**Product**
A floor-standing, gas-fired, balanced-flue boiler for central heating. It heats radiators and a hot water cylinder.

**Who needs it**
Heating installers fitting out small houses and flats, where the boiler stands among kitchen units against an outside wall. Volume is 3,000 a year. It is a middle-priced product, so cost matters, but not ahead of long life.

**Performance**
- At least 10 kW into the water, on natural gas.
- Full-load net efficiency of at least 84 + 2 log10(output in kW) percent.
- Flow temperature set by the user, up to at least 70 °C.
- Water side bears 3 bar, the usual relief valve setting. System water is often dirty and untreated.

**Room**
- Casing fits a 300 mm gap, under a worktop with 870 mm clear and 600 mm deep.
- No more than 125 kg dry, for two people with a stair truck.

**Connections**
- Flow and return: Rc 1 (ISO 7-1), from either side.
- Gas: Rc 1/2, 20 mbar.
- Electricity: 230 V from a 3 A fused outlet.
- Our existing wall terminal pack, fitted on site. It takes a 160 x 277 mm air sleeve (corners 20) with an 84 x 118 mm flue sleeve (corners 14) inside it, centred 610 mm above the floor, each with 50 mm of overlap.

**Safety**
- Combustion is sealed from the room.
- All gas shuts off within 60 seconds of flame failure.
- Overheating shuts off all gas until someone resets it by hand.

**Use and service**
- The user lights the boiler and sets the temperature without tools. Any door opens with less than 20 N.
- Burner and flueway are cleaned from the front, with 600 mm of clear floor, without breaking a water joint or disturbing the flue.

**Design reasoning**

**What the gas and the gap demand**

I start from the heat. I choose an input of 14.5 kW gross, about 13.0 kW net. The efficiency rule asks for about 86% at this size, which would put 11.2 kW into the water and leave a margin over 10 kW. The nominal 11.7 kW needs 90%. At 39 MJ/m³ the gas flow is 14.5 / 39 = 0.37 l/s.

The first choice is fan or natural draught. A fan would allow small passages, but it adds noise in a kitchen, a moving part and a device to prove the air flow. The terminal's ducts are already large. From the burner's top to the flue outlet is 0.40 m, and with hot gas at about 0.5 kg/m³ the draught is 0.40 x 9.81 x (1.2 - 0.5) = 2.7 Pa. With 30% excess air the flue carries about 5.9 g/s. At 220 °C that is 8.3 l/s through 94 cm², or 0.9 m/s, whose velocity pressure is only 0.3 Pa. Natural draught can work if every passage stays generous, so I leave out the fan.

From wall to front, the layout is an air box, the heat exchanger, the gas controls and removable front panels. The casing comes out 255 wide, 850 high and 533 deep.

**An iron jacket that stands 3 bar**

A welded steel exchanger would be lighter, but its thin walls suffer in dirty, oxygenated water. Cast iron sections need joints between them, in both the water and the gas. I take one grey iron casting, with water all round the chamber and flueway.

Flat walls are the difficulty. The jacket is 260 wide inside. A clamped 6 mm wall of that span would see p L² / 2t² = 0.3 x 260² / 72 = 280 MPa, more than ordinary grey iron bears. Round stays of 14 mm, at 66 x 70 mm, tie the side walls to the chamber and flueway inside them. The same sum over 70 mm gives 20 MPa. Corners and openings will be worse; I estimate 30 to 46 MPa there, to be proved under pressure. Flat webs stay the roof, floor, front and back.

The flueway has 14 fins a side. Each reaches 61 mm from the wall and is 252 high, which gives about 0.78 m² of fin face after their lower corners are raked back from the flames. The gaps between fins are 6 to 8 mm. At a mean 500 °C the gas passes them at about 0.9 m/s, and friction there takes about 2 Pa of the 2.7 Pa draught. The loss along the whole path must be worked out before release, and the gaps widened if too little is left. The two rows stand only 6 mm apart at their tips, so the gas finds no easy path up the middle. Near the top the slot widens to 11 mm to take the stem of a cast iron baffle, whose 48 mm plate turns the gas outward.

At 3,000 a year, sand casting suits this shape. The pattern parts on the centreline with 1.5 degrees of draft. The water core is in two halves round the gas core. Three ports on each side help to carry it and let its sand out, and are then plugged. Flow and return ports are on both sides, and the fitter uses one pair. Cores form the seal faces, and soft 8 mm glass fibre rope in 5.5 mm grooves takes up their unevenness.

**Air in, flue gas out**

Outside air enters round the flue duct, falls down a drawn galvanised box and enters the chamber low at the back. The tightest place is beside the flue duct inside the box, at nearly 70 cm². The flue duct is stainless steel 304, rolled and welded to a flange.

The front plate and cleanout cover are 2 mm stainless 430, pressed with a raised centre for stiffness. Each is held by two wing nuts. The pressure behind them is only a few pascals, so the nuts have only to squeeze the rope and, at the front plate, to hold the burner unit.

**One burner, and everything that hangs on it**

A 3.2 mm injector has 8.0 mm² of bore. At 10.4 mbar, gas leaves at about 53 m/s, and with a discharge factor of 0.87 it passes 0.37 l/s. The jet draws primary air into a venturi with a 20.5 mm throat, inside a 40 mm stainless burner tube. Its 81 slots of 14 x 1 mm give 1,134 mm², or 12.8 W/mm².

I could fix the valve to the casing and part several gas joints at each service. Instead the front plate carries burner, pilot, valve and pipes as one unit. A flat-faced union lets it slide forward off the gas cock. The two main gas pipes are 15 mm steel with a 12 mm bore, bent and silver brazed into their end fittings. The gaskets at the manifold and at the pilot leads are solid silicone.

The bought valve has a flame failure magnet fed by a thermocouple. A 95 °C overheat cut-out with manual reset lies in the same circuit, so either fault shuts off all gas without mains power. Its phial shares a brass pocket in the top of the jacket with that of the control thermostat, which covers 54 to 82 °C.

**A casing that opens by hand**

The casing is painted DC01 sheet, punched or laser cut and folded, which needs no large press tools at this volume. The tall front panel hangs on two hooks and lifts off to show the pilot controls. Above it a small door swings down to the thermostat knob. The door weighs about 0.7 kg and its centre is 68 mm from the hinge, so it pulls with 0.47 N m when flat. Two friction hinges resist with 0.4 N m, so it stays where it is left up to about 58 degrees, and from there sinks gently to its stop.

The pilot is lit with the tall panel off, and the front plate, at up to 200 °C, is then only about 100 mm behind the opening. So a guard of 1 mm sheet, screwed to the side panels, stands in front of the pipes. The view of the pilot flame through the sightglass crosses it at about 250 to 295 mm above the floor. Five upright slots there, from 231 to 303 mm, are 8 mm wide, too narrow for a finger. One corner is cut away to leave the igniter in reach.

Apart from the valve's solenoid, the live parts sit in a galvanised box behind the controls panel, 6 mm to the right of the baffle's way out. The igniter can jolt a user who lights the pilot, so a silicone boot covers its terminal. The supply flex rises beside the front plate and could sag onto it if adhesive clips let go, so each of its three clips on the side panel is riveted as well. The rivet heads show.

**Order of assembly**

1. Weld and paint the rails and cross strips. Plug the casting, fit its pocket and drain cock, and bolt it down.
2. Fit the flue duct, air box, baffle and cleanout cover.
3. Build the burner unit on the bench and slide it in.
4. Fit the side panels and top, then the controls and door.
5. Fit the grille and the guard, and hang the tall panel.

**Check against the brief**

- Output and efficiency: to be tested. The close fins cost draught, so carbon monoxide must be measured with them. I estimate their lower corners at 515 °C, where plain grey iron slowly grows and scales. Long life is therefore not shown: the corners must be raked back further, or the iron alloyed.
- Flow temperature: met, 82 °C.
- 3 bar: to be tested on the casting.
- Casing: met, at 850 x 533 and 255 wide; the side screw heads stand 0.2 mm proud, and the rivet heads on the right 1.8 mm.
- Mass: 100 kg dry was the design figure; the drawn parts come to about 110 kg, inside 125 kg; to be weighed.
- Water connections: met. The four ports for flow and return, two on each side, are cut to Rc 1 with a 1:16 taper tap. That is slower work than a parallel thread, so the other six are tapped parallel and take their taper plugs as they are. All ten are drawn as plain bores.
- Gas: met by the bought Rc 1/2 cock and the valve's regulator.
- Electricity: met, 5 W.
- Terminal: met, with both sleeves to size and 50 mm of lap.
- Sealing from the room: to be tested. The front plate may reach 200 °C, the limit of ordinary silicone, so the gaskets are of a heat-stabilised grade.
- Flame failure in 60 seconds: to be tested with the valve and thermocouple together.
- Overheating: to be tested, with the cut-out in the magnet's circuit.
- Lighting and setting without tools: met. With a 10 N magnet, the door needs about 10 N at its top edge. The pilot is lit with the tall panel off and the guard in place; how warm the guard itself gets must be measured.
- Front service: met for the burner. The burner unit needs about 340 mm of travel to clear the casing, of the 600 mm allowed, and no water or flue joint is touched. The grille, the guard, the valve's lead and two overheat leads must come off first. The baffle comes out through the 76 x 110 mm cleanout, but it is still open whether a brush can reach all the gaps between the fins. That must be tried on a casting, and the gaps or the cleanout enlarged if it can't.
- Cost: not costed.

Some weak spots remain. With the panels off, a finger may reach the terminals of the overheat cut-out, which carry only the thermocouple's 30 mV. The knob grips its spindle over a short length, so the hold of its boss and spring ring has to be tested, and the boss lengthened if it slips.

The cleanout cover may reach 200 °C too, and the guard ends well below it. With the tall panel off it lies bare, about 100 mm behind the opening and above the gas valve, where a user who lights the pilot can touch it. It needs a sheet guard of its own, screwed to the side panels. That guard is still to be added, and release must wait for it.

design.py (build123d, millimetres) builds the pieces and their assembly, and ends with product, the parts list, where each made piece names the folder of its shop programs. Its other words: bodies: what moves as one, the first standing still; joins: how the copies of a body hold; joints: a tree, each at 0 in the pose drawn; after: joints that move first; holds_by: the pair that keeps a setting, or hand, or load; lifts_off: kept on by its weight, or free to be pulled out; flexible: thin and springy; stops: copies that meet at the end of a range; cables: drawn only; order: each copy with the way it comes from, and how far; show: about six seconds of the product at work; yearly: how many are made in a year; spec: the ratings, loads, sizes and flows of such a product; turn: leaves its place by turning. Part 1 of 3:

FILE: design.py
"""The wall is at x = 0 and the front faces +x."""
from math import atan2, hypot, radians, tan

from build123d import *


# Casing
HEIGHT, WIDTH, DEPTH = 850, 255, 533
HALF = WIDTH / 2
SHEET = 1
FRONT = 503  # front of the side panels
SKIRT, SEAM = 12, 825  # lower and upper edge of the side panels
DOOR_Z, PANEL_TOP, GRILLE_TOP = 704, 691, 172
GRILLE_RAKE = 13
LOUVRE_L, LOUVRE_W, LOUVRE_PITCH, LOUVRES, BLADE, BLADE_ANGLE = 176, 21, 25, 5, 14, 50
CUTOUT_X, CUTOUT_REAR_Z, CUTOUT_FRONT_Z, CUTOUT_R = 178, 124, 96, 42
NOTCH_D, NOTCH_Z, NOTCH_TOP = 56, 806, 844
SIDE_SCREWS = [(195, 755), (172, 140), (440, 36)]
DIMPLE_D, DIMPLE_H, DIMPLE_HOLE = 18, 3.5, 6.5
SEAT_Y = HALF - SHEET - DIMPLE_H  # where the dimples bear
FLANGE, RETURN, SCREW_Y = 20, 12, 117
TOP_SCREW_Z, CONTROLS_SCREW_Z, GRILLE_SCREW_Z = 836, 738, 187
GUARD_TOP, GUARD_SCREW_Z, GUARD_NOTCH = 312, 225, (-78, 252)  # the notch leaves the igniter in reach
GUARD_SLOT, GUARD_SLOT_Z, GUARD_SLOT_PITCH, GUARD_SLOTS = (72, 8), 267, 12, 5  # in line with the sightglass
PEG_X, PEG_Y = 20, 120  # locate the rear of the top panel
HOOK_W, HOOK_L, HOOK_SLOT, LIFT = 10, 7, 12, 12
TONGUE_X, TONGUE_Y, TONGUE_W, TONGUE_L, TONGUE_SLOT = 7, 70, 20, 12, 4
BITE_42, BITE_35, BITE_29, CLEAR_42 = 3.2, 2.7, 2.2, 4.8  # holes for self-tapping screws
CLEAR_M4, CLEAR_M5, CLINCH_M4, CLINCH_M5 = 4.5, 5.5, 4, 5  # holes for screws and for clinch studs
LOOSE_M4, LOOSE_M5, LOOSE_M6 = 5, 6, 7.5  # holes over threads in castings

# Door and controls
DOOR_T, CONTROLS_T, SERRATED_T = 1.5, 2, 0.5  # sheet of the door, of the panel that carries it, and of the earthing washers
HINGE_X, HINGE_Z, HINGE_Y, HINGE_L, KNUCKLE, LEAF_T = 527, 708.5, 55, 80, 3, 1.5
RIVET_Z, RIVET_PITCH, LEDGE_Z, LEDGE_HALF, LEDGE_RELIEF, CONTROLS_TOP = 737, 56, 748, 104, 5, 816
LIP_X = HINGE_X - KNUCKLE + LEAF_T + CONTROLS_T  # the open door bears on the back of this lip
RIVET_Y = [s * HINGE_Y + k * RIVET_PITCH / 2 for s in (-1, 1) for k in (-1, 1)]
CATCH_Y, CATCH_Z, MAGNET_L, TUCK_Y, TUCK = 0, 800, 20, (15, 105), 7
KNOB_Y, KNOB_Z, KNOB_D, KNOB_H, KNOB_WALL, KNOB_SWING = 68, 783, 40, 20, 2, 135
KNOB_X, KNOB_BOSS_D, KNOB_BOSS_L = FRONT + CONTROLS_T + 1, 9.8, 11
THERMOSTAT_W, SPINDLE_D, SPINDLE_FLAT = 44, 6, 1.6  # 6 mm thermostat spindle, 4.6 over its flat
KEY_D, KEY_R = 3, 13  # a peg keeps each thermostat from turning
# The box hangs to the right of the flue baffle's way out, and ends above the cleanout's wing nut.
BOX_X, BOX_W, BOX_Z, BOX_TOP, COVER_SCREW_X, COVER_TOP, COVER_PLAY, EAR = 455, 76, 645, 813, 491, 756, 0.5, 14
BOX_SCREWS = [(KNOB_Y + s * (BOX_W - EAR) / 2, z) for s in (-1, 1) for z in (765, 805)]
FUSE_X, FUSE_Z, BOX_LEFT, BOND_Y, BOND_Z = 484, 715, KNOB_Y - BOX_W / 2, 15, 765
GLAND_X, GLAND_Y, GLAND_HOLE = 471, (KNOB_Y - 18, KNOB_Y + 18), 12.2
STRIP_Z, WAY, EARTH_Y, EARTH_Z, GROMMET_X = 690, 12, KNOB_Y, 668, 480
STRIP_SCREW_Y = (KNOB_Y - 1.5 * WAY, KNOB_Y + 1.5 * WAY)

# Feet
STRIP_W, STRIP_T, STRIP_X = 50, 5, (102, 465)
RAIL_T, RAIL_X, RAIL_TOP, RAIL_WEB_Y = 3, (77, 483), 45, 94
TAB_W, TAB_TOP = 33, 78
GRIP_X, GRIP_Z = 130, 25  # cord grip of the supply flex
CLIP_X, RISER_X, CLIP_Z, CLIP_H = (250, 380), 440, (110, 295, 480), 5.2  # its clips on the rail and the side panel
CLIP_T, CLIP_HOLE = 2, 7.6  # a rivet beside the flex holds each clip of the side panel
LUG = (30, 20, 5)
LUG_HOLE = SIDE_SCREWS[2][1] - (RAIL_TOP - RAIL_T - LUG[1] / 2)
FOOT_X, FOOT_Y, FOOT_W, FOOT_H = (190, 355), 113, 32, 19  # one core forms both soles

# Heat exchanger
PORT_D, PORT_PITCH, PORT_DRILL = 33.25, 2.309, 30.5  # Rc 1, ISO 7-1; all are drawn parallel, but flow and return are cut with a 1:16 taper tap
BOSS_D, PORT_MOUTH = 52, 37
SCREW_BOSS_D = 14  # behind the side panels' dimples
PLUG_L = 12  # DIN 906
FLOW_PORT, RETURN_PORT = (195, 810), (140, 75)
CORE_PORTS = [(345, 785), (277, 440), (290, 75)]  # they carry the water core, let its sand out, and are plugged
PORTS = [FLOW_PORT, RETURN_PORT, *CORE_PORTS]
WALL, DRAFT, PRINT = 6, 1.5, 30
BACK, FACE = 110, 390  # rear and front seal faces
BODY_X, BODY_Z, BODY_HALF = 383, (52, 815), 107
FLUE_X, CHAMBER_Z, CHAMBER_HALF, FLUE_HALF, HOOD_Z = (142, 346), (112, 310), 68, 64, 700
FINS, FIN_PITCH, FIN_T, FIN_Z, FIN_TIP, FIN_DRAFT = 14, 13.5, 7.5, (296, 548), 3, 1
FIN_ROOT, FIN_RAKE = CHAMBER_HALF + 1, 50  # the fins' lower corners are raked back from the flames
STAY_D, STAY_X, STAY_Z = 14, (178, 244, 310), range(125, 760, 70)  # round stays of the side walls
WEB_T, WEB_HALF, WEB_Z = 8, 35, (265, 335, 405, 475, 735)  # flat stays of roof, floor, front and back
FLUE_Z, FLUE_HOLE = 610, (76, 110)  # flue outlet and cleanout
AIR_Z, AIR_HOLE = 178, (116, 84)
PLATE_Z, BURNER_HOLE = 198, (116, 148)
GATE_Z, DRAIN_Z = PLATE_Z - 115, 73  # the gate and the drain lie below the front plate's seat
POCKET_Z, HALF_INCH, HALF_INCH_PITCH = KNOB_Z, 20.96, 1.814  # G 1/2, ISO 228
POCKET_HEAD, POCKET_THREAD, POCKET_L, POCKET_D, POCKET_BORE, POCKET_DEEP = 10, 14, 60, 16.5, 13.5, 62
POCKET_AF, PIN_D, PHIAL_D, PHIAL_L, CAPILLARY_D = 24, 2, 6.5, 55, 1.5
PHIAL_X, PHIAL_Z, CAPILLARY_Y = FACE + POCKET_HEAD - POCKET_DEEP, POCKET_Z + 3.4, 2  # the overheat phial lies under it
COIL_X, COIL_Y, COIL_Z, COIL_PITCH, COIL_TURNS = FACE + 26, (16, 72), 740, 4, 3  # spare capillary, to lay the controls down
COIL = [(COIL_Y[1], PHIAL_Z), (COIL_Y[1], COIL_Z), (COIL_Y[0], COIL_Z), (COIL_Y[0], KNOB_Z)]
CAPILLARY_PATH = [(PHIAL_X + PHIAL_L - 5, CAPILLARY_Y, PHIAL_Z), (COIL_X, CAPILLARY_Y, PHIAL_Z),
                  *[(COIL_X + COIL_PITCH * k / 4, y, z) for k, (y, z) in enumerate(COIL * COIL_TURNS, 1)],
                  (GROMMET_X, COIL_Y[0], KNOB_Z), (GROMMET_X, KNOB_Y - THERMOSTAT_W / 2 + 5, KNOB_Z)]
BAFFLE_L, BAFFLE_W, BAFFLE_H, BAFFLE_STEM = 180, 48, 70, 7
STEM_SLOT = (BAFFLE_STEM + 4, BAFFLE_H + 6)  # the fins stand back for the baffle's stem
BAFFLE_Z = FIN_Z[1] - (FIN_ROOT - BAFFLE_W / 2) * tan(radians(FIN_DRAFT))

# Covers and ducts. A pressing is (hollow, flange, corner, depth, slope, bend radius, thickness).
ROPE, GROOVE = 8, 5.5  # each cover closes onto the casting, so the groove sets the squeeze
FRONT_PLATE = ((126, 176), (198, 216), 22, 8, 30, 4, 2)
CLEANOUT = ((84, 120), (156, 160), 18, 8, 30, 4, 2)
AIR_BOX, AIR_BOX_Z = ((186, 636), (242, 680), 30, 70, 2, 5, 1), 448
PLATE_STUD_Y, CLEANOUT_STUD_Y = 86, 66
STUDS = [(s * y, z) for y, z in ((PLATE_STUD_Y, PLATE_Z), (CLEANOUT_STUD_Y, FLUE_Z)) for s in (-1, 1)]
AIR_SCREWS = [(s * 113.5, k * 200) for s in (-1, 1) for k in (-1.5, -0.5, 0.5, 1.5)]
FLUE_SCREWS = [(s * 60, k * 40) for s in (-1, 1) for k in (-1, 1)]
SPIGOT, DUCT = (160, 277, 20), (84, 118, 14)  # width, height, corner
SPIGOT_HOLE, DUCT_HOLE = [(width + 0.4, height + 0.4, corner + 0.2) for width, height, corner in (SPIGOT, DUCT)]
DUCT_END, SPIGOT_L, FLUE_FLANGE_T = -25, 67, 2  # the wall terminal's ducts, fitted on site, lap both by 50
DUCT_L = BACK - DUCT_END - 0.5
CLEANOUT_SEAL, PLATE_SEAL, FLUE_SEAL, AIR_SEAL = (92, 128, 22), (134, 184, 26), (90, 124, 17), (198, 648, 36)  # inside sizes

# Burner and gas line
PLATE_T = FRONT_PLATE[-1]
PLATE_X = FACE + FRONT_PLATE[3] + PLATE_T  # outer face of the raised centre
BURNER_Z, BURNER_D, BURNER_L, BURNER_T = 190, 40, 200, 0.8
SLOT_L, SLOT_W, SLOT_COUNT, SLOT_PITCH, SLOT_ANGLE, SLOT_START = 14, 1, 9, 18, 11, 16
VENTURI_D, VENTURI_L, THROAT, BELL_R, DIFFUSER_D, DIFFUSER_L = 26.9, 125, 20.5, 2.5, 25, 70  # from 3/4 inch pipe
BRACKET_T, BRACKET_DEEP, BRACKET_HALF, BRACKET_H = 1.5, 30, 30, 48
MOUTH_X = PLATE_X - PLATE_T - BRACKET_DEEP
BURNER_STUDS = [(s * 44, k * 12) for s in (-1, 1) for k in (-1, 1)]
MANIFOLD_FLANGE, SOCKET, VALVE_FLANGE_T = (106, 40, 20), 7, 5
MANIFOLD_GASKET_T, MANIFOLD_X = 1, PLATE_X + 0.8
JET_D, JET_AF, JET_HEAD, JET_THREAD, JET_BORE, JET_BORE_L, JET_HOLE = 3.2, 14, 10, 12, 5, 17, 18
PIPE_D, PIPE_WALL, PIPE_R, PIPE_Y, PIPE_SEAT = 15, 1.5, 30, 93, 15.08
VALVE_X, VALVE_Z, VALVE_HALF, VALVE_PITCH, VALVE_FLANGE = 462, 340, 40, 25, (41, 41, 6)
COCK_Y, COCK_Z, PIEZO_Z, PIEZO_REACH, PIEZO_T = -65, 28, 260, 28, 3
UNION_Z, COLLAR, SEAL_GROOVE = COCK_Z + 30, 3, 1.5  # flat faced, so that the burner unit slides off the cock
UNION_D, UNION_PITCH = 26.44, 1.814  # G 3/4, ISO 228
PILOT_X, PILOT_Y, PILOT_Z, PILOT_PITCH, SPARK_GAP = 290, -30, 166, 19, 3.5  # the pitch leaves room for a spanner
PILOT_SCREW_X, NUT_THREAD = (2 * PILOT_PITCH, -2 * PILOT_PITCH), 6
PILOT_PIPE_D, PILOT_PIPE_WALL, PILOT_PIPE_R, LEAD_Z, LEAD_Y = 4, 1, 13, 142, (PILOT_Y, -22, -16)
LEAD_HOLE_Y, LEAD_SCREW_PITCH, LEAD_WINDOW, LEAD_PLATE, LEAD_PLATE_T, LEAD_GAP = -25, 42, (28, 36, 3), (56, 46, 4), 2, 2.5
GLASS_Y, GLASS_Z, GLASS, WINDOW, GLASS_PITCH = -12, 240, (55, 30, 3), (32, 18, 3), 60
FRAME_L, FRAME_T, GASKET_W, GASKET_T, GASKET_GAP = 74, 1.5, 6, 2, 1.4
GLASS_STUD_Y = (GLASS_Y - GLASS_PITCH / 2, GLASS_Y + GLASS_PITCH / 2)
LEAD_SCREW_Y = (LEAD_HOLE_Y - LEAD_SCREW_PITCH / 2, LEAD_HOLE_Y + LEAD_SCREW_PITCH / 2)
LEAD_GASKET_T, LEAD_GASKET_HOLES = 3, list(zip(LEAD_Y + LEAD_SCREW_Y, (PILOT_PIPE_D, 3, 3, 3.5, 3.5)))
VALVE_PORT_Z, VALVE_KNOB_Y, VALVE_KNOB_Z, VALVE_TAB_Y = VALVE_Z - 32, -24, 62, (-16, -4)
INLET_PATH = [(VALVE_X, -VALVE_HALF, VALVE_Z), (VALVE_X, -PIPE_Y, VALVE_Z), (VALVE_X, -PIPE_Y, 200),
              (VALVE_X, COCK_Y, 140), (VALVE_X, COCK_Y, UNION_Z + COLLAR + 1)]
MANIFOLD_PATH = [(VALVE_X, VALVE_HALF, VALVE_Z), (VALVE_X, PIPE_Y, VALVE_Z), (VALVE_X, PIPE_Y, BURNER_Z),
                 (VALVE_X, 0, BURNER_Z), (MANIFOLD_X + MANIFOLD_FLANGE[2] - SOCKET, 0, BURNER_Z)]
PILOT_PATH = [(PILOT_X, PILOT_Y, PILOT_Z + NUT_THREAD), (PILOT_X, PILOT_Y, LEAD_Z), (VALVE_X, PILOT_Y, LEAD_Z),
              (VALVE_X, PILOT_Y, VALVE_PORT_Z + NUT_THREAD)]

FORE, AFT, LEFT, RIGHT, UP, DOWN = (1, 0, 0), (-1, 0, 0), (0, -1, 0), (0, 1, 0), (0, 0, 1), (0, 0, -1)
SIDES = (-1, 1)
ON_XY = (Align.CENTER, Align.CENTER, Align.MIN)
CUT = Mode.SUBTRACT


# ---------------------------------------------------------------- shared features

def at(x, y, z, way=FORE):
    """A place whose z points the given way; facing fore or aft, its y points up."""
    x_dir = {FORE: RIGHT, AFT: LEFT}.get(way, FORE)
    return Plane((x, y, z), x_dir=x_dir, z_dir=way).location


def block(x, y, z, mode=Mode.ADD):
    """A box between two values on each axis."""
    with Locations((min(x), min(y), min(z))):
        Box(*(abs(b - a) for a, b in (x, y, z)), align=Align.MIN, mode=mode)


def rod(d, z0, z1, mode=Mode.ADD):
    with Locations((0, 0, z0)):
        Cylinder(d / 2, z1 - z0, align=ON_XY, mode=mode)


def hexagon(af, z0, z1, mode=Mode.ADD):
    with BuildSketch(Plane.XY.offset(z0)) as section:
        RegularPolygon(af / 2, 6, major_radius=False)
    extrude(section.sketch, z1 - z0, mode=mode)


def pierce(d, places, depth=6):
    """Holes through one wall of sheet."""
    with Locations(*places):
        Cylinder(d / 2, depth, mode=CUT)


def turned(profile):
    with BuildPart() as part:
        with BuildSketch(Plane.XZ):
            Polygon(*profile, align=None)
        revolve(axis=Axis.Z)
    return part.part


def drilled(d, depth):
    """The point and side of a 118 degree drill, as (r, z) from the axis outward."""
    return [(0, -depth - 0.3 * d), (d / 2, -depth)]


def tapped(d, pitch, depth):
    """A blind thread, drilled three pitches deeper."""
    return turned([*drilled(d - pitch, depth + 3 * pitch), ((d - pitch) / 2, -depth), (d / 2, -depth), (d / 2, 0), (0, 0)])


def folded(plane, points, span, t=SHEET):
    """Sheet that lies to the left of a line, bent to an inside radius of t, between two offsets of the plane."""
    start = plane.offset(min(span))
    with BuildPart() as strip:
        with BuildSketch(start):
            with BuildLine():
                Polyline(points)
                offset(amount=t, side=Side.LEFT, kind=Kind.INTERSECTION)
            make_face()
        extrude(amount=max(span) - min(span), dir=plane.z_dir)
        for a, b, c in zip(*(map(Vector, points[k:]) for k in range(3))):
            creases = strip.edges().filter_by(Axis(start.origin, start.z_dir)).sort_by_distance(start.from_local_coords(b))[:2]
            for crease, radius in zip(creases, (2 * t, t) if (b - a).cross(c - b).Z > 0 else (t, 2 * t)):
                fillet(crease, radius)
    return strip.part


def tray(length, width, height, lip=0, t=SHEET):
    """A folded tray, open toward +z, with closed and relieved corners; lip turns the long walls inward."""
    x, y, relief, gap = length / 2, width / 2, 2.5 * t, t + 0.2
    long_walls = [(-y, height), (-y, 0), (y, 0), (y, height)]
    with BuildPart() as part:
        add(folded(Plane.XZ, [(-x, height), (-x, 0), (x, 0), (x, height)], (relief - y, y - relief), t))
        add(folded(Plane.YZ, [(lip - y, height), *long_walls, (y - lip, height)] if lip else long_walls, (relief - x, x - relief), t))
        for s in SIDES:
            block((s * x, s * (x - t)), (gap - y, y - gap), (relief, height))
            block((gap - x, x - gap), (s * y, s * (y - t)), (relief, height - relief if lip else height))
    return part.part


def hump(pressing, skin=0):
    """All that lies under the inner face of a pressing, or under a face skin further out."""
    (width, height), (flange_w, flange_h), corner, depth, slope, radius, t = pressing
    grow = skin * tan(radians(45 - slope / 2))
    with BuildPart() as part:
        block((-flange_w, flange_w), (-flange_h, flange_h), (-20, skin))
        with BuildSketch(Plane.XY.offset(skin)):
            RectangleRounded(width + 2 * grow, height + 2 * grow, corner + grow)
        extrude(amount=depth, taper=slope)
        fillet(part.faces().sort_by(Axis.Z)[-1].edges(), radius + skin)
        fillet(part.faces().filter_by(Plane.XY).sort_by(Axis.Z)[1].inner_wires()[0].edges(), radius + t - skin)
    return part.part


def pressed(pressing):
    with BuildPart() as part:
        with BuildSketch():
            RectangleRounded(*pressing[1], pressing[2])
        extrude(amount=100)
        add(hump(pressing, pressing[-1]), mode=Mode.INTERSECT)
        add(hump(pressing), mode=CUT)
    return part.part


def sleeve(width, height, corner, wall, length):
    with BuildPart() as part:
        with BuildSketch():
            RectangleRounded(width, height, corner)
            RectangleRounded(width - 2 * wall, height - 2 * wall, corner - wall, mode=CUT)
        extrude(amount=length)
    return part.part


def rope(size, play=0):
    """A ring of square sealing rope by its inside sizes, or with play its groove."""
    (width, height, corner), out = size, ROPE + play
    return sleeve(width + 2 * out, height + 2 * out, corner + out, ROPE + 2 * play, ROPE)


def pipe(path, d, wall, radius):
    """A bent tube, with its origin at its first end."""
    with BuildPart() as part:
        with BuildLine() as line:
            FilletPolyline([Vector(p) - Vector(path[0]) for p in path], radius=radius)
        with BuildSketch(Plane((0, 0, 0), z_dir=Vector(path[1]) - Vector(path[0]))):
            Circle(d / 2)
            Circle(d / 2 - wall, mode=CUT)
        sweep(path=line.wire())
    return part.part


def slab(x, z, half, corner, edge=0):
    """A cast block, drafted both ways from the parting at y = 0."""
    with BuildPart() as part:
        with BuildSketch(Plane.XZ):
            with Locations((sum(x) / 2, sum(z) / 2)):
                RectangleRounded(x[1] - x[0], z[1] - z[0], corner)
        extrude(amount=half, both=True, taper=DRAFT)
        if edge:
            fillet(part.faces().filter_by(Plane.XZ).edges(), edge)
    return part.part


def cross_bar(d, half, places):
    """Round cast bars across the parting, d across at their ends."""
    with BuildPart() as part:
        with BuildSketch(Plane.XZ):
            with Locations(*places):
                Circle(d / 2 + half * tan(radians(DRAFT)))
        extrude(amount=half, both=True, taper=DRAFT)
    return part.part


def passage(size, z, x, grow=0):
    """An opening along x, or with grow the neck round it."""
    with BuildPart() as part:
        with BuildSketch(Plane.YZ.offset(x[0])):
            with Locations((0, z)):
                RectangleRounded(size[0] + 2 * grow, size[1] + 2 * grow, 12 + grow)
        extrude(amount=x[1] - x[0])
    return part.part


# ---------------------------------------------------------------- heat exchanger, about the floor at the wall

OPENINGS = [(FLUE_HOLE, FLUE_Z, (BACK - 1, FACE + 1)), (AIR_HOLE, AIR_Z, (BACK - 1, FLUE_X[0] + 20)),
            (BURNER_HOLE, PLATE_Z, (FLUE_X[1] - 20, FACE + 1))]


def exchanger_outside():
    """The pattern's shape: it runs on past the seal faces and the soles as core prints."""
    with BuildPart() as part:
        add(slab((BACK - PRINT - 20, BODY_X), BODY_Z, BODY_HALF, 24, 12))
        add(slab((BACK - PRINT, BACK + 16), (AIR_BOX_Z - 343, AIR_BOX_Z + 343), SEAT_Y - 1, 8, 3))
        add(slab((BODY_X - 40, FACE + PRINT), (DRAIN_Z - 19, PLATE_Z + 112), BODY_HALF - 2, 16, 10))
        add(slab((BODY_X - 40, FACE + PRINT), (FLUE_Z - 84, FLUE_Z + 84), 80, 16, 10))
        add(slab((BODY_X - 40, FACE + PRINT), (POCKET_Z - 20, POCKET_Z + 20), 20, 16, 10))
        for x in FOOT_X:
            add(slab((x - FOOT_W / 2, x + FOOT_W / 2), (RAIL_TOP - PRINT, RAIL_TOP + FOOT_H), SEAT_Y, 8, 3))
        add(cross_bar(BOSS_D - 3, SEAT_Y, [FLOW_PORT, *CORE_PORTS]))
        add(cross_bar(BOSS_D, SEAT_Y, [RETURN_PORT]))
        add(cross_bar(SCREW_BOSS_D, SEAT_Y, SIDE_SCREWS[:2]))
    return part.part


def gas_space(grow=0):
    """Combustion chamber, flueway and hood with their four openings; grow gives the outside of their wall."""
    x = (FLUE_X[0] - grow, FLUE_X[1] + grow)
    with BuildPart() as part:
        add(slab(x, (CHAMBER_Z[0] - grow, CHAMBER_Z[1] + grow), CHAMBER_HALF + grow, 10 + grow, 5 + grow))
        add(slab((x[0] + 2, x[1] - 2), (PLATE_Z, HOOD_Z + grow), FLUE_HALF + grow, 12 + grow, 5 + grow))
        for opening in OPENINGS:
            add(passage(*opening, grow))
    return part.part

def fins():
    """Two rows that all but meet, so that no burnt gas slips up between them uncooled."""
    with BuildPart() as part:
        for side in SIDES:
            with BuildSketch(Plane.XZ.offset(side * FIN_ROOT)):
                with Locations((sum(FLUE_X) / 2, sum(FIN_Z) / 2)):
                    with GridLocations(FIN_PITCH, 0, FINS, 1):
                        RectangleRounded(FIN_T, FIN_Z[1] - FIN_Z[0], 2.5)
            extrude(amount=FIN_ROOT - FIN_TIP, dir=(0, side, 0), taper=FIN_DRAFT)
        with BuildSketch(Plane.YZ):
            with Locations((0, FIN_Z[0])):
                RegularPolygon(FIN_TIP + FIN_RAKE, 4)
            with Locations((0, FIN_Z[1])):
                Rectangle(*STEM_SLOT, align=(Align.CENTER, Align.MAX))
        extrude(amount=FACE, mode=CUT)
    return part.part


def flue_core():
    with BuildPart() as part:
        add(gas_space())
        add(fins(), mode=CUT)
    return part.part

def water_core():
    """The jacket, with stays that carry 3 bar and bars behind the blind threads and the rear grooves."""
    with BuildPart() as part:
        add(slab((BACK + WALL + 1, BODY_X - WALL), (BODY_Z[0] + WALL, BODY_Z[1] - WALL), BODY_HALF - WALL, 18, 6))
        add(cross_bar(BOSS_D - 3 - 2 * WALL, BODY_HALF - WALL - 1, [FLOW_PORT, *CORE_PORTS]))
        add(cross_bar(BOSS_D - 2 * WALL, BODY_HALF - WALL - 1, [RETURN_PORT]))
        add(gas_space(WALL), mode=CUT)
        add(cross_bar(STAY_D, BODY_HALF, [(x, z) for x in STAY_X for z in STAY_Z]), mode=CUT)
        add([slab((x - WEB_T / 2, x + WEB_T / 2), z, WEB_HALF, 2) for x in STAY_X for z in ((0, CHAMBER_Z[0]), (HOOD_Z, HEIGHT))], mode=CUT)
        add([slab((BACK, FACE), (z - WEB_T / 2, z + WEB_T / 2), WEB_HALF, 2) for z in WEB_Z], mode=CUT)
        for z, half in ((PLATE_Z, BODY_HALF), (FLUE_Z, CLEANOUT_STUD_Y + 10)):
            add(slab((FACE - 29, FACE), (z - 11, z + 11), half, 8), mode=CUT)
        for y, z in FLUE_SCREWS[2:]:
            add(slab((BACK - 10, FLUE_X[0]), (FLUE_Z + z - 10, FLUE_Z + z + 10), y + 9, 8), mode=CUT)
        for size, z in ((AIR_SEAL, AIR_BOX_Z), (FLUE_SEAL, FLUE_Z)):
            add(at(BACK + GROOVE + WALL, 0, z, AFT) * rope(size, WALL + 0.5), mode=CUT)
    return part.part


def exchanger_block():
    """The outside as cast, with its soles, flat seal faces and four grooves."""
    with BuildPart() as part:
        add(exchanger_outside())
        block((BACK, FACE), (-HALF, HALF), (RAIL_TOP, HEIGHT), Mode.INTERSECT)
        for size, place in ((CLEANOUT_SEAL, at(FACE - GROOVE, 0, FLUE_Z)), (PLATE_SEAL, at(FACE - GROOVE, 0, PLATE_Z)),
                            (FLUE_SEAL, at(BACK + GROOVE, 0, FLUE_Z, AFT)), (AIR_SEAL, at(BACK + GROOVE, 0, AIR_BOX_Z, AFT))):
            add(place * rope(size, 0.5), mode=CUT)
    return part.part


def make_heat_exchanger():
    with BuildPart() as part:
        add(exchanger_block())
        add([water_core(), flue_core()], mode=CUT)
        with Locations(*[at(x, s * SEAT_Y, z, (0, s, 0)) for x, z in PORTS for s in SIDES]):
            rod(PORT_D, BODY_HALF - WALL - 2 - SEAT_Y, 0, CUT)
            add(turned([(0, -PORT_MOUTH / 2), (PORT_MOUTH / 2, 0), (0, 0)]), mode=CUT)
        with Locations(at(FACE, 0, POCKET_Z), at(FACE, 0, DRAIN_Z)):
            rod(HALF_INCH, -25, 0, CUT)
        with Locations(*[at(FACE, y, z) for y, z in STUDS]):
            add(tapped(6, 1, 14), mode=CUT)
        with Locations(*[at(BACK, y, FLUE_Z + z, AFT) for y, z in FLUE_SCREWS],
                       *[at(x, s * SEAT_Y, z, (0, s, 0)) for x, z in SIDE_SCREWS[:2] for s in SIDES]):
            add(tapped(5, 0.8, 13), mode=CUT)
        with Locations(*[at(BACK, y, AIR_BOX_Z + z) for y, z in AIR_SCREWS]):
            rod(5, 0, 18, CUT)
        with Locations(*[(x, s * FOOT_Y, RAIL_TOP) for x in FOOT_X for s in SIDES]):
            rod(8, 0, 22, CUT)
    return part.part


def make_flue_baffle():
    with BuildPart() as part:
        with BuildSketch():
            RectangleRounded(BAFFLE_L, BAFFLE_W, 5)
        extrude(amount=WALL, taper=3)
        with BuildSketch():
            RectangleRounded(BAFFLE_L - 10, BAFFLE_STEM, 3)
        extrude(amount=BAFFLE_H, dir=DOWN, taper=FIN_DRAFT)
        fillet(part.faces().filter_by(Plane.XY).sort_by(Axis.Z)[1].inner_wires()[0].edges(), 2)
    return part.part


def make_thermostat_pocket():
    with BuildPart() as part:
        hexagon(POCKET_AF, 0, POCKET_HEAD)
        add(turned([(0, 0), (HALF_INCH / 2, 0), (HALF_INCH / 2, 1.5 - POCKET_THREAD), (HALF_INCH / 2 - 1.5, -POCKET_THREAD),
                    (POCKET_D / 2, -POCKET_THREAD), (POCKET_D / 2, 1 - POCKET_L), (POCKET_D / 2 - 1, -POCKET_L), (0, -POCKET_L)]))
        add(turned([(9, 0), (12, 0), (12, -3.15), (9, -3.15)]), mode=CUT)  # thread relief
        with Locations((0, 0, POCKET_HEAD)):
            add(turned([*drilled(POCKET_BORE, POCKET_DEEP), (POCKET_BORE / 2, 0), (0, 0)]), mode=CUT)
        pierce(PIN_D, [at(0, 0, POCKET_HEAD / 2, RIGHT)], 2 * POCKET_AF)
    return part.part


# ---------------------------------------------------------------- feet

def make_left_rail():
    """A channel that opens outward, with the inner face of its web at y = 0."""
    edge, seat = RAIL_WEB_Y - HALF, RAIL_WEB_Y - SEAT_Y
    tab = (RAIL_X[0], RAIL_X[0] + TAB_W)
    with BuildPart() as part:
        add(folded(Plane.YZ, [(edge, STRIP_T), (0, STRIP_T), (0, RAIL_TOP), (seat, RAIL_TOP)], RAIL_X, RAIL_T))
        block((tab[0], tab[1] + RAIL_T), (seat, seat + 2.5 * RAIL_T), (RAIL_TOP - RAIL_T, RAIL_TOP), CUT)  # relief for the tab
        add(folded(Plane.YZ, [(-10, RAIL_TOP), (seat + RAIL_T, RAIL_TOP), (seat + RAIL_T, TAB_TOP)], tab, RAIL_T))
        with BuildSketch(Plane.XZ):
            with Locations((sum(tab) / 2, TAB_TOP - 12)):
                SlotOverall(18, 8)
        extrude(amount=-seat, mode=CUT)
        pierce(9, [(x, RAIL_WEB_Y - FOOT_Y, RAIL_TOP) for x in FOOT_X], 8)
    return part.part


def make_right_rail():
    with BuildPart() as part:
        add(mirror(make_left_rail(), Plane.XZ, mode=Mode.PRIVATE))
        pierce(GLAND_HOLE, [at(GRIP_X, 0, GRIP_Z, RIGHT)], 8)
    return part.part


def make_panel_lug():
    """Welded under the rail's top flange; its M5 thread takes the lower screw of the side panel."""
    with BuildPart() as part:
        Box(*LUG, align=ON_XY)
        with Locations((0, LUG_HOLE, LUG[2])):
            Hole(5 / 2)
    return part.part


def make_foot_strip():
    with BuildPart() as part:
        Box(STRIP_W, WIDTH, STRIP_T, align=ON_XY)
    return part.part


# ---------------------------------------------------------------- covers and ducts

def make_cleanout_cover():
    with BuildPart() as part:
        add(pressed(CLEANOUT))
        pierce(LOOSE_M6, [(s * CLEANOUT_STUD_Y, 0) for s in SIDES])
    return part.part


def make_front_plate():
    with BuildPart() as part:
        add(pressed(FRONT_PLATE))
        with BuildSketch():
            with Locations(*[(s * PLATE_STUD_Y, 0) for s in SIDES]):
                Circle(LOOSE_M6 / 2)
            with Locations((0, BURNER_Z - PLATE_Z)):
                Circle(JET_HOLE / 2)
                with Locations(*BURNER_STUDS):
                    Circle(CLEAR_M5 / 2)
            with Locations((GLASS_Y, GLASS_Z - PLATE_Z)):
                RectangleRounded(*WINDOW)
                with GridLocations(GLASS_PITCH, 0, 2, 1):
                    Circle(CLINCH_M4 / 2)
            with Locations((LEAD_HOLE_Y, LEAD_Z - PLATE_Z)):
                RectangleRounded(*LEAD_WINDOW)
                with GridLocations(LEAD_SCREW_PITCH, 0, 2, 1):
                    Circle(BITE_35 / 2)
        extrude(amount=20, mode=CUT)
    return part.part


def make_sightglass_frame():
    """A shallow channel; its lips stand on the front plate and set the squeeze, and with the studs keep the glass in place."""
    y, lip = GLASS[1] / 2 + 0.5 + FRAME_T, -GLASS[2] - 2 * GASKET_GAP
    with BuildPart() as part:
        add(folded(Plane.YZ, [(y, lip), (y, FRAME_T), (-y, FRAME_T), (-y, lip)], (-FRAME_L / 2, FRAME_L / 2), FRAME_T))
        with BuildSketch():
            RectangleRounded(*WINDOW)
            with GridLocations(GLASS_PITCH, 0, 2, 1):
                Circle(CLEAR_M4 / 2)
        extrude(amount=FRAME_T, mode=CUT)
    return part.part


def make_pilot_sealing_plate():
    with BuildPart() as part:
        with BuildSketch():
            RectangleRounded(*LEAD_PLATE)
            SlotOverall(26, 12, mode=CUT)
            with GridLocations(LEAD_SCREW_PITCH, 0, 2, 1):
                Circle(2, mode=CUT)
        extrude(amount=LEAD_PLATE_T)
    return part.part


def make_pilot_gasket():
    # A knife slit lets the two leads in from the edge; it is not drawn
    with BuildPart() as part:
        with BuildSketch():
            RectangleRounded(*LEAD_PLATE)
            for y, d in LEAD_GASKET_HOLES:
                with Locations((y - LEAD_HOLE_Y, 0)):
                    Circle(d / 2, mode=CUT)
        extrude(amount=LEAD_GASKET_T)
    return part.part


def make_air_box():
    with BuildPart() as part:
        add(pressed(AIR_BOX))
        with BuildSketch():
            with Locations((0, FLUE_Z - AIR_BOX_Z)):
                RectangleRounded(*SPIGOT_HOLE)
            with Locations(*AIR_SCREWS):
                Circle(LOOSE_M5 / 2)
        extrude(amount=100, mode=CUT)
    return part.part


def make_air_spigot():
    return sleeve(*SPIGOT, SHEET, SPIGOT_L)


def make_flue_duct():
    return sleeve(*DUCT, SHEET, DUCT_L)


def make_flue_flange():
    with BuildPart() as part:
        with BuildSketch():
            RectangleRounded(138, 148, 12)
            RectangleRounded(*DUCT_HOLE, mode=CUT)
            with Locations(*FLUE_SCREWS):
                Circle(LOOSE_M5 / 2, mode=CUT)
        extrude(amount=FLUE_FLANGE_T)
    return part.part


# ---------------------------------------------------------------- burner and gas line

def make_burner_tube():
    """Along z from the closed end, with its ports toward +y."""
    with BuildPart() as part:
        rod(BURNER_D, 0, BURNER_L)
        rod(BURNER_D - 2 * BURNER_T, 0, BURNER_L, CUT)
        with Locations(*[(0, 0, SLOT_START + k * SLOT_PITCH) for k in range(SLOT_COUNT)]):
            with PolarLocations(BURNER_D / 2, SLOT_COUNT, 90 - SLOT_ANGLE * (SLOT_COUNT - 1) / 2, SLOT_ANGLE * SLOT_COUNT):
                Box(4, SLOT_W, SLOT_L, mode=CUT)
    return part.part


def make_burner_venturi():
    """The mixing tube, from its mouth at z = 0: a bell, a parallel throat and a diffuser."""
    with BuildPart() as part:
        add(turned([(THROAT / 2, 0), (VENTURI_D / 2, 0), (VENTURI_D / 2, VENTURI_L), (DIFFUSER_D / 2, VENTURI_L),
                    (THROAT / 2, VENTURI_L - DIFFUSER_L)]))
        fillet(part.faces().sort_by(Axis.Z)[0].inner_wires()[0].edges(), BELL_R)
    return part.part


def make_burner_end_plate():
    with BuildPart() as part:
        with BuildSketch():
            RectangleRounded(96, BRACKET_H, 3)
        extrude(amount=BRACKET_T)
    return part.part


def make_burner_bracket():
    """A top hat: the venturi is welded in its crown and the tube behind it, and primary air enters between its legs."""
    foot, leg, top = MANIFOLD_FLANGE[0] / 2, BRACKET_HALF, BRACKET_DEEP - BRACKET_T
    with BuildPart() as part:
        add(folded(Plane.XZ, [(-foot, top), (-leg, top), (-leg, 0), (leg, 0), (leg, top), (foot, top)],
                   (-BRACKET_H / 2, BRACKET_H / 2), BRACKET_T))
        pierce(VENTURI_D + 0.3, [(0, 0)])
        pierce(CLINCH_M5, [(x, y, top) for x, y in BURNER_STUDS])
    return part.part


def make_pilot_bracket():
    """About the pilot's foot: a shelf, a shield, and a saddle under the burner tube."""
    rear, front, axis_y = PILOT_SCREW_X[1] - 14, PILOT_SCREW_X[0] + 10, -PILOT_Y
    with BuildPart() as part:
        add(folded(Plane.YZ, [(-20, 52), (-20, -BRACKET_T), (axis_y + 24, -BRACKET_T)], (rear + 2 * BRACKET_T, front), BRACKET_T))
        add(folded(Plane.XZ, [(rear, 18), (rear, -BRACKET_T), (0, -BRACKET_T)], (-axis_y - 24, -axis_y + 24), BRACKET_T))
        pierce(BURNER_D, [at(rear, axis_y, BURNER_Z - PILOT_Z)])
        pierce(CLEAR_M4, [(x, 0) for x in PILOT_SCREW_X])
        with BuildSketch():
            SlotCenterToCenter(2 * PILOT_PITCH, 11)
        extrude(amount=-BRACKET_T, mode=CUT)
    return part.part


def make_main_injector():
    with BuildPart() as part:
        hexagon(JET_AF, 0, JET_HEAD)
        add(turned([(0, 0), (4.25, 0), (4.25, -1.5), (5, -1.5), (5, 0.7 - JET_THREAD), (4.3, -JET_THREAD), (0, -JET_THREAD)]))  # M10 x 1
        with Locations(at(0, 0, -JET_THREAD, DOWN)):
            add(turned([*drilled(JET_BORE, JET_BORE_L), (JET_BORE / 2, 0), (0, 0)]), mode=CUT)
        rod(JET_D, 0, JET_HEAD, CUT)
    return part.part


def make_manifold_flange():
    with BuildPart() as part:
        Box(*MANIFOLD_FLANGE, align=ON_XY)
        with Locations((0, 0, MANIFOLD_FLANGE[2])):
            CounterBoreHole(5, PIPE_SEAT / 2, SOCKET)  # M10 x 1 for the injector
            with Locations(*BURNER_STUDS):
                Hole(CLEAR_M5 / 2)
    return part.part


def make_manifold_gasket():
    with BuildPart() as part:
        with BuildSketch():
            RectangleRounded(*MANIFOLD_FLANGE[:2], 2)
            Circle(JET_HOLE / 2, mode=CUT)
            with Locations(*BURNER_STUDS):
                Circle(CLEAR_M5 / 2, mode=CUT)
        extrude(amount=MANIFOLD_GASKET_T)
    return part.part


def make_valve_flange():
    with BuildPart() as part:
        with BuildSketch():
            RectangleRounded(*VALVE_FLANGE)
        extrude(amount=VALVE_FLANGE_T)
        Hole(PIPE_SEAT / 2)
        with GridLocations(VALVE_PITCH, VALVE_PITCH, 2, 2):
            Hole(LOOSE_M4 / 2)
    return part.part


def make_inlet_pipe():
    return pipe(INLET_PATH, PIPE_D, PIPE_WALL, PIPE_R)


def make_manifold_pipe():
    return pipe(MANIFOLD_PATH, PIPE_D, PIPE_WALL, PIPE_R)


def make_pilot_pipe():
    return pipe(PILOT_PATH, PILOT_PIPE_D, PILOT_PIPE_WALL, PILOT_PIPE_R)


def make_piezo_bracket():
    with BuildPart() as part:
        with BuildSketch():
            with Locations((3, 0)):
                Rectangle(PIEZO_REACH + 10, 26, align=(Align.MIN, Align.CENTER))
            fillet(vertices().group_by(Axis.X)[-1], 8)
            Circle(PIPE_D / 2, mode=CUT)
            with Locations((PIEZO_REACH, 0)):
                Circle(14.5 / 2, mode=CUT)
        extrude(amount=PIEZO_T)
    return part.part


# ---------------------------------------------------------------- casing

def dimple(skin):
    r = DIMPLE_D / 2
    return turned([(0, skin), (r + DIMPLE_H, skin), (r, skin + DIMPLE_H), (0, skin + DIMPLE_H)])

def make_left_side_panel():
    """Its outer face is y = 0."""
    bend, port_x = 2 * SHEET, FLOW_PORT[0]
    low, high, screw_y = SKIRT + bend, SEAM - bend, HALF - SCREW_Y
    dimples = [at(x, 0, z, RIGHT) for x, z in SIDE_SCREWS]
    with BuildPart() as part:
        with BuildSketch(Plane.XZ):
            Polygon((bend, CUTOUT_REAR_Z), (CUTOUT_X, CUTOUT_FRONT_Z), (CUTOUT_X, low), (FRONT - bend, low),
                    (FRONT - bend, high), (bend, high), align=None)
            fillet(vertices().sort_by_distance((CUTOUT_X, CUTOUT_FRONT_Z, 0))[0], CUTOUT_R)
        extrude(amount=-SHEET)
        add(folded(Plane.XY, [(0, FLANGE), (0, 0), (FLANGE, 0)], (CUTOUT_REAR_Z, high)))
        add(folded(Plane.XY, [(FRONT - FLANGE, 0), (FRONT, 0), (FRONT, FLANGE)], (low, high)))
        add(folded(Plane.YZ, [(FLANGE, SEAM), (0, SEAM), (0, SEAM - FLANGE)], (8, FRONT - 8)))
        add(folded(Plane.YZ, [(0, SKIRT + RETURN), (0, SKIRT), (RETURN, SKIRT)], (CUTOUT_X, FRONT - 8)))
        block((FRONT - SHEET, FRONT), (bend, FLANGE), (high, TOP_SCREW_Z + 8))
        with BuildSketch(Plane.XZ):
            SlotCenterPoint((port_x, HEIGHT), (port_x, NOTCH_Z), NOTCH_D)
        extrude(amount=-FLANGE, mode=CUT)
        with Locations(*dimples):
            add(dimple(SHEET))
            add(dimple(0), mode=CUT)
        pierce(DIMPLE_HOLE, dimples, 12)
        pierce(CLEAR_42, [at(FRONT, screw_y, TOP_SCREW_Z)])
        pierce(BITE_42, [at(FRONT, screw_y, z) for z in (CONTROLS_SCREW_Z, GUARD_SCREW_Z, GRILLE_SCREW_Z)])
        pierce(BITE_42, [(PEG_X, HALF - PEG_Y, SEAM)])
        with Locations((FRONT, screw_y, PANEL_TOP - SHEET)):
            Box(4, HOOK_SLOT, LIFT + SHEET, align=ON_XY, mode=CUT)
    return part.part


def make_right_side_panel():
    with BuildPart() as part:
        add(mirror(make_left_side_panel(), Plane.XZ, mode=Mode.PRIVATE))
        pierce(3.1, [at(RISER_X - CLIP_HOLE, 0, z, RIGHT) for z in CLIP_Z])
    return part.part

def make_top_panel():
    """Upside down, about the middle of its top face."""
    length, height = FRONT - SHEET, HEIGHT - SEAM
    x, r, spring = FLOW_PORT[0] - length / 2, NOTCH_D / 2, height - 2.5
    with BuildPart() as part:
        add(tray(length, WIDTH, height, RETURN))
        with BuildSketch(Plane.XZ):
            with BuildLine():
                ThreePointArc((x - r, spring), (x, HEIGHT - NOTCH_TOP), (x + r, spring))
                Polyline((x + r, spring), (x + r, height), (x - r, height), (x - r, spring))
            make_face()
        extrude(amount=HALF, both=True, mode=CUT)
        pierce(BITE_42, [at(length / 2, s * SCREW_Y, HEIGHT - TOP_SCREW_Z) for s in SIDES])
        pierce(CLEAR_42, [(PEG_X - length / 2, s * PEG_Y, height) for s in SIDES])
    return part.part


def make_door():
    return tray(WIDTH, HEIGHT - DOOR_Z, DEPTH - FRONT - 2, t=DOOR_T)


def make_front_panel():
    """Two tapered tongues at its foot enter the grille first; then two hooks at its top drop into the side panels."""
    top, deep = (PANEL_TOP - GRILLE_TOP - 1) / 2, DEPTH - FRONT
    tongue = deep - TONGUE_X - SHEET
    with BuildPart() as part:
        add(tray(WIDTH, 2 * top, deep - 0.5))
        block((SHEET - HALF, HALF - SHEET), (-top, SHEET - top), (tongue - SHEET, deep), CUT)
        block((SHEET - HALF, HALF - SHEET), (top - SHEET, top), (deep - 2 * SHEET, deep), CUT)
        for s in SIDES:
            add(folded(Plane.YZ, [(top, 10), (top, deep + 3), (top - HOOK_L, deep + 3)], (s * SCREW_Y - HOOK_W / 2, s * SCREW_Y + HOOK_W / 2)))
            add(folded(Plane.YZ, [(-top - TONGUE_L, tongue), (-top, tongue), (-top, 10)], (s * TONGUE_Y - TONGUE_W / 2, s * TONGUE_Y + TONGUE_W / 2)))
        chamfer(part.edges().filter_by(Axis.Z).group_by(Axis.Y)[0], TONGUE_L - HOOK_L - 1)
    return part.part


def grille_face():
    """The middle of the grille's sloping outer face; z points inward and y up the slope."""
    return Plane((DEPTH - FRONT - GRILLE_RAKE / 2, 0, (GRILLE_TOP + SKIRT) / 2), x_dir=LEFT, z_dir=(SKIRT - GRILLE_TOP, 0, GRILLE_RAKE))


def louvre_blade():
    """Bent inward from the lower edge of its window."""
    root = Vector(-LOUVRE_W / 2 + 1.5, 0)
    tip = root + Vector(BLADE, 0).rotate(Axis.Z, BLADE_ANGLE)
    return folded(Plane.YZ, [root - Vector(3, 0), root, tip], (1.5 - LOUVRE_L / 2, LOUVRE_L / 2 - 1.5))


def make_grille():
    """Its tabs bear at x = 0."""
    deep, edge, face = DEPTH - FRONT, HALF - 2 * SHEET, grille_face()
    half, lean = hypot(GRILLE_TOP - SKIRT, GRILLE_RAKE) / 2, atan2(GRILLE_RAKE, GRILLE_TOP - SKIRT)
    tangents = [s * (half - 2 * SHEET * tan(radians(45) + s * lean / 2)) for s in SIDES]
    across = Plane(face.origin, x_dir=face.x_dir, z_dir=-face.y_dir)
    with BuildPart() as part:
        add(folded(across, [(-HALF, deep), (-HALF, 0), (HALF, 0), (HALF, deep)], [-v for v in tangents]))
        block((-deep, 0.5), (-WIDTH, WIDTH), (0, HEIGHT), CUT)
        add(folded(Plane.XZ, [(0.5, SKIRT), (deep - GRILLE_RAKE, SKIRT), (deep, GRILLE_TOP), (2 * SHEET, GRILLE_TOP)], (-edge, edge)))
        for s in SIDES:
            add(folded(Plane.XZ, [(10, GRILLE_TOP), (SHEET, GRILLE_TOP), (SHEET, GRILLE_SCREW_Z + 9)], (s * edge, s * (2 * SCREW_Y - edge))))
        pierce(CLEAR_42, [at(0, s * SCREW_Y, GRILLE_SCREW_Z) for s in SIDES])
        with Locations(*[(TONGUE_X + SHEET / 2, s * TONGUE_Y, GRILLE_TOP) for s in SIDES]):
            Box(TONGUE_SLOT, TONGUE_W + 2, 4, mode=CUT)
        with Locations(face):
            with GridLocations(0, LOUVRE_PITCH, 1, LOUVRES):
                Box(LOUVRE_L, LOUVRE_W, 4, mode=CUT)
                add(louvre_blade())
    return part.part


def make_heat_guard():
    """It keeps hands off the hot front plate. Its back bears on the side panels, and y is the height above the floor."""
    foot, edge, low, shoulder = SCREW_Y - 11, HALF - 2.5, GRILLE_TOP + 2, GRILLE_SCREW_Z + 11
    with BuildPart() as part:
        with BuildSketch():
            Polygon((-foot, low), (foot, low), (foot, shoulder), (edge, shoulder), (edge, GUARD_TOP), (GUARD_NOTCH[0], GUARD_TOP),
                    GUARD_NOTCH, (-edge, GUARD_NOTCH[1]), (-edge, shoulder), (-foot, shoulder), align=None)
            fillet(vertices(), 3)
            with Locations((GLASS_Y, GUARD_SLOT_Z)):
                with GridLocations(GUARD_SLOT_PITCH, 0, GUARD_SLOTS, 1):
                    SlotOverall(*GUARD_SLOT, rotation=90, mode=CUT)
            with Locations(*[(s * SCREW_Y, GUARD_SCREW_Z) for s in SIDES]):
                Circle(CLEAR_42 / 2, mode=CUT)
        extrude(amount=SHEET)
    return part.part


def make_controls_panel():
    """Its back is x = 0. Two tabs tuck under the top panel, and a ledge between its two screws carries the hinges."""
    t, lip, edge, leg_z, shoulder = CONTROLS_T, LIP_X - FRONT, HALF - 2.5, CONTROLS_SCREW_Z - 8, CONTROLS_TOP - 3.5
    joggle = [(t, shoulder - 5), (t, CONTROLS_TOP), (-2, SEAM - 1), (-2, SEAM + TUCK)]
    with BuildPart() as part:
        block((0, t), (-edge, edge), (leg_z, shoulder))
        block((0, t), (-LEDGE_HALF - LEDGE_RELIEF, LEDGE_HALF + LEDGE_RELIEF), (leg_z, LEDGE_Z + t + 0.5), CUT)
        pierce(LEDGE_RELIEF, [at(0, s * (LEDGE_HALF + LEDGE_RELIEF / 2), LEDGE_Z + t + 0.5) for s in SIDES])
        add(folded(Plane.XZ, [(lip, HINGE_Z + 5), (lip, LEDGE_Z), (t, LEDGE_Z), (t, KNOB_Z)], (-LEDGE_HALF, LEDGE_HALF), t))
        for s in SIDES:
            add(folded(Plane.XZ, joggle, [s * y for y in TUCK_Y], t))
        pierce(CLEAR_42, [at(0, s * SCREW_Y, CONTROLS_SCREW_Z) for s in SIDES])
        pierce(3.1, [at(lip, y, RIVET_Z) for y in RIVET_Y])
        pierce(4, [at(0, y, z) for y, z in BOX_SCREWS])
        pierce(CLINCH_M4, [at(0, BOND_Y, BOND_Z)])
        pierce(CLEAR_M4, [at(0, CATCH_Y, CATCH_Z)])
        pierce(10.2, [at(0, s * KNOB_Y, KNOB_Z) for s in SIDES])
        pierce(KEY_D + 0.3, [at(0, s * KNOB_Y, KNOB_Z + s * KEY_R) for s in SIDES])
        with Locations(at(0, KNOB_Y, KNOB_Z)):  # ticks for off and settings 1 to 6
            with PolarLocations(KNOB_D / 2 + 4.5, 7, 90 - KNOB_SWING, 2 * KNOB_SWING, endpoint=True):
                Box(5, t, 3 * t, mode=CUT)
    return part.part


def make_control_box():
    """About the middle of its back; y points up. Two ears, turned inward, are screwed to the controls panel."""
    height, deep = BOX_TOP - BOX_Z, FRONT - COVER_PLAY - SHEET - BOX_X
    middle, wall = BOX_Z + height / 2, BOX_W / 2
    ear, front = (COVER_TOP + 2 - middle, height / 2 - 2.5 * SHEET), FRONT - BOX_X
    with BuildPart() as part:
        add(tray(BOX_W, height, deep))
        block((SHEET - BOX_W / 2, BOX_W / 2 - SHEET), (-height / 2, SHEET - height / 2), (deep - SHEET, deep), CUT)
        for s in SIDES:
            block((s * wall, s * (wall - SHEET)), (ear[0] - 2, height / 2), (deep - 3, deep), CUT)
            add(folded(Plane.XZ, [(s * wall, deep - 6), (s * wall, front), (s * (wall - EAR), front)][::s], [-y for y in ear]))
        pierce(BITE_35, [(y - KNOB_Y, z - middle, deep) for y, z in BOX_SCREWS])
        pierce(GLAND_HOLE, [at(-wall, FUSE_Z - middle, FUSE_X - BOX_X)])
        pierce(BITE_35, [at(0, -height / 2, COVER_SCREW_X - BOX_X, RIGHT)])
        pierce(GLAND_HOLE, [at(y - KNOB_Y, -height / 2, GLAND_X - BOX_X, RIGHT) for y in GLAND_Y])
        pierce(10, [at(-BOX_W / 2, KNOB_Z - middle, GROMMET_X - BOX_X)])
        pierce(BITE_29, [(y - KNOB_Y, STRIP_Z - middle) for y in STRIP_SCREW_Y])
        pierce(CLINCH_M4, [(EARTH_Y - KNOB_Y, EARTH_Z - middle)])
    return part.part


def make_control_box_cover():
    """About the middle of its lower front edge; its top tucks behind the controls panel."""
    with BuildPart() as part:
        add(folded(Plane.XZ, [(-18, 0), (0, 0), (0, COVER_TOP + SHEET - BOX_Z)], (-BOX_W / 2, BOX_W / 2)))
        pierce(4, [(COVER_SCREW_X - FRONT + COVER_PLAY, 0)])
    return part.part


def spindle_section(d=SPINDLE_D):
    with BuildSketch() as section:
        Circle(d / 2)
        with Locations((0, SPINDLE_FLAT + (d - SPINDLE_D) / 2)):
            Rectangle(d, d, align=(Align.CENTER, Align.MIN), mode=CUT)
    return section.sketch


def knob_hollow():
    top = KNOB_H - KNOB_WALL
    with BuildPart() as part:
        with BuildSketch():
            Circle(KNOB_D / 2 - KNOB_WALL)
        extrude(amount=top, taper=2)
        fillet(part.edges().sort_by(Axis.Z)[-1], 1)
        with BuildSketch(Plane.XY.offset(top)):
            add(spindle_section(KNOB_BOSS_D))
        extrude(amount=KNOB_BOSS_L, dir=DOWN, taper=1, mode=CUT)
        fillet(part.faces().sort_by(Axis.Z)[-1].inner_wires()[0].edges(), 0.8)
        with BuildSketch(Plane.XY.offset(top)):
            add(spindle_section(SPINDLE_D - 0.1))
        extrude(amount=top, dir=DOWN, taper=-0.5)
        with BuildSketch(Plane.XY.offset(top - 3)):  # slit, for the ring to close the boss on the spindle
            Rectangle(1.2, KNOB_BOSS_D + 2)
        extrude(amount=KNOB_BOSS_L, dir=DOWN, taper=-1)
    return part.part


def make_thermostat_knob():
    with BuildPart() as part:
        with BuildSketch():
            Circle(KNOB_D / 2)
        extrude(amount=KNOB_H, taper=2)
        fillet(part.edges().sort_by(Axis.Z)[-1], 2)
        with PolarLocations(KNOB_D / 2 + 4.4, 12, 15):  # finger flutes
            Cone(5, 5.8, KNOB_H, align=ON_XY, mode=CUT)
        with BuildSketch(Plane.XY.offset(KNOB_H)):  # pointer
            with Locations((0, 10)):
                SlotOverall(12, 1.6, rotation=90)
        extrude(amount=1, taper=5)
        add(knob_hollow(), mode=CUT)
    return part.part


# ---------------------------------------------------------------- bought parts

def pan_screw(d, length, head_d, head_h, point=0.6, tip=0.8):
    with BuildPart() as part:
        rod(head_d, 0, head_h)
        fillet(part.edges().sort_by(Axis.Z)[-1], head_h / 2)
        add(turned([(0, 0), (d / 2, 0), (d / 2, point - length), (tip * d / 2, -length), (0, -length)]))
        with Locations(*[Location((0, 0, head_h), (0, 0, a)) for a in (0, 90)]):
            Box(0.9 * d, 0.2 * d, head_h, mode=CUT)
    return part.part


def machine_screw(d, length):
    return pan_screw(d, length, *{4: (8, 3.1), 5: (9.5, 3.7)}[d])


def tapping_screw(d, length):
    return pan_screw(d, length, 1.9 * d, 0.83 * d, 0.8 * d, 0.2)


def nut(d, af, height):
    with BuildPart() as part:
        hexagon(af, 0, height)
        Hole(d / 2)
    return part.part


def stud(d, z0, z1):
    with BuildPart() as part:
        rod(d, z0, z1)
    return part.part


def ring(inside, outside, height):
    with BuildPart() as part:
        rod(outside, 0, height)
        Hole(inside / 2)
    return part.part


def make_foot_bolt():
    with BuildPart() as part:
        hexagon(13, 0, 5.3)
        rod(8, -16, 0)
    return part.part


def make_wing_nut():
    with BuildPart() as part:
        Cone(6, 4.8, 7.8, align=ON_XY)
        with BuildSketch(Plane.XZ):
            Polygon((-5, 3), (5, 3), (15, 13.8), (10, 15.6), (4, 7.8), (-4, 7.8), (-10, 15.6), (-15, 13.8), align=None)
        extrude(amount=1.2, both=True)
        Hole(3)
    return part.part


def make_rivet(grip=CONTROLS_T + LEAF_T):
    return turned([(0, 1.8), (1.6, 1.3), (2.6, 0), (1.5, 0), (1.5, -grip), (2.6, -grip), (1.6, -grip - 1.3), (0, -grip - 1.8)])
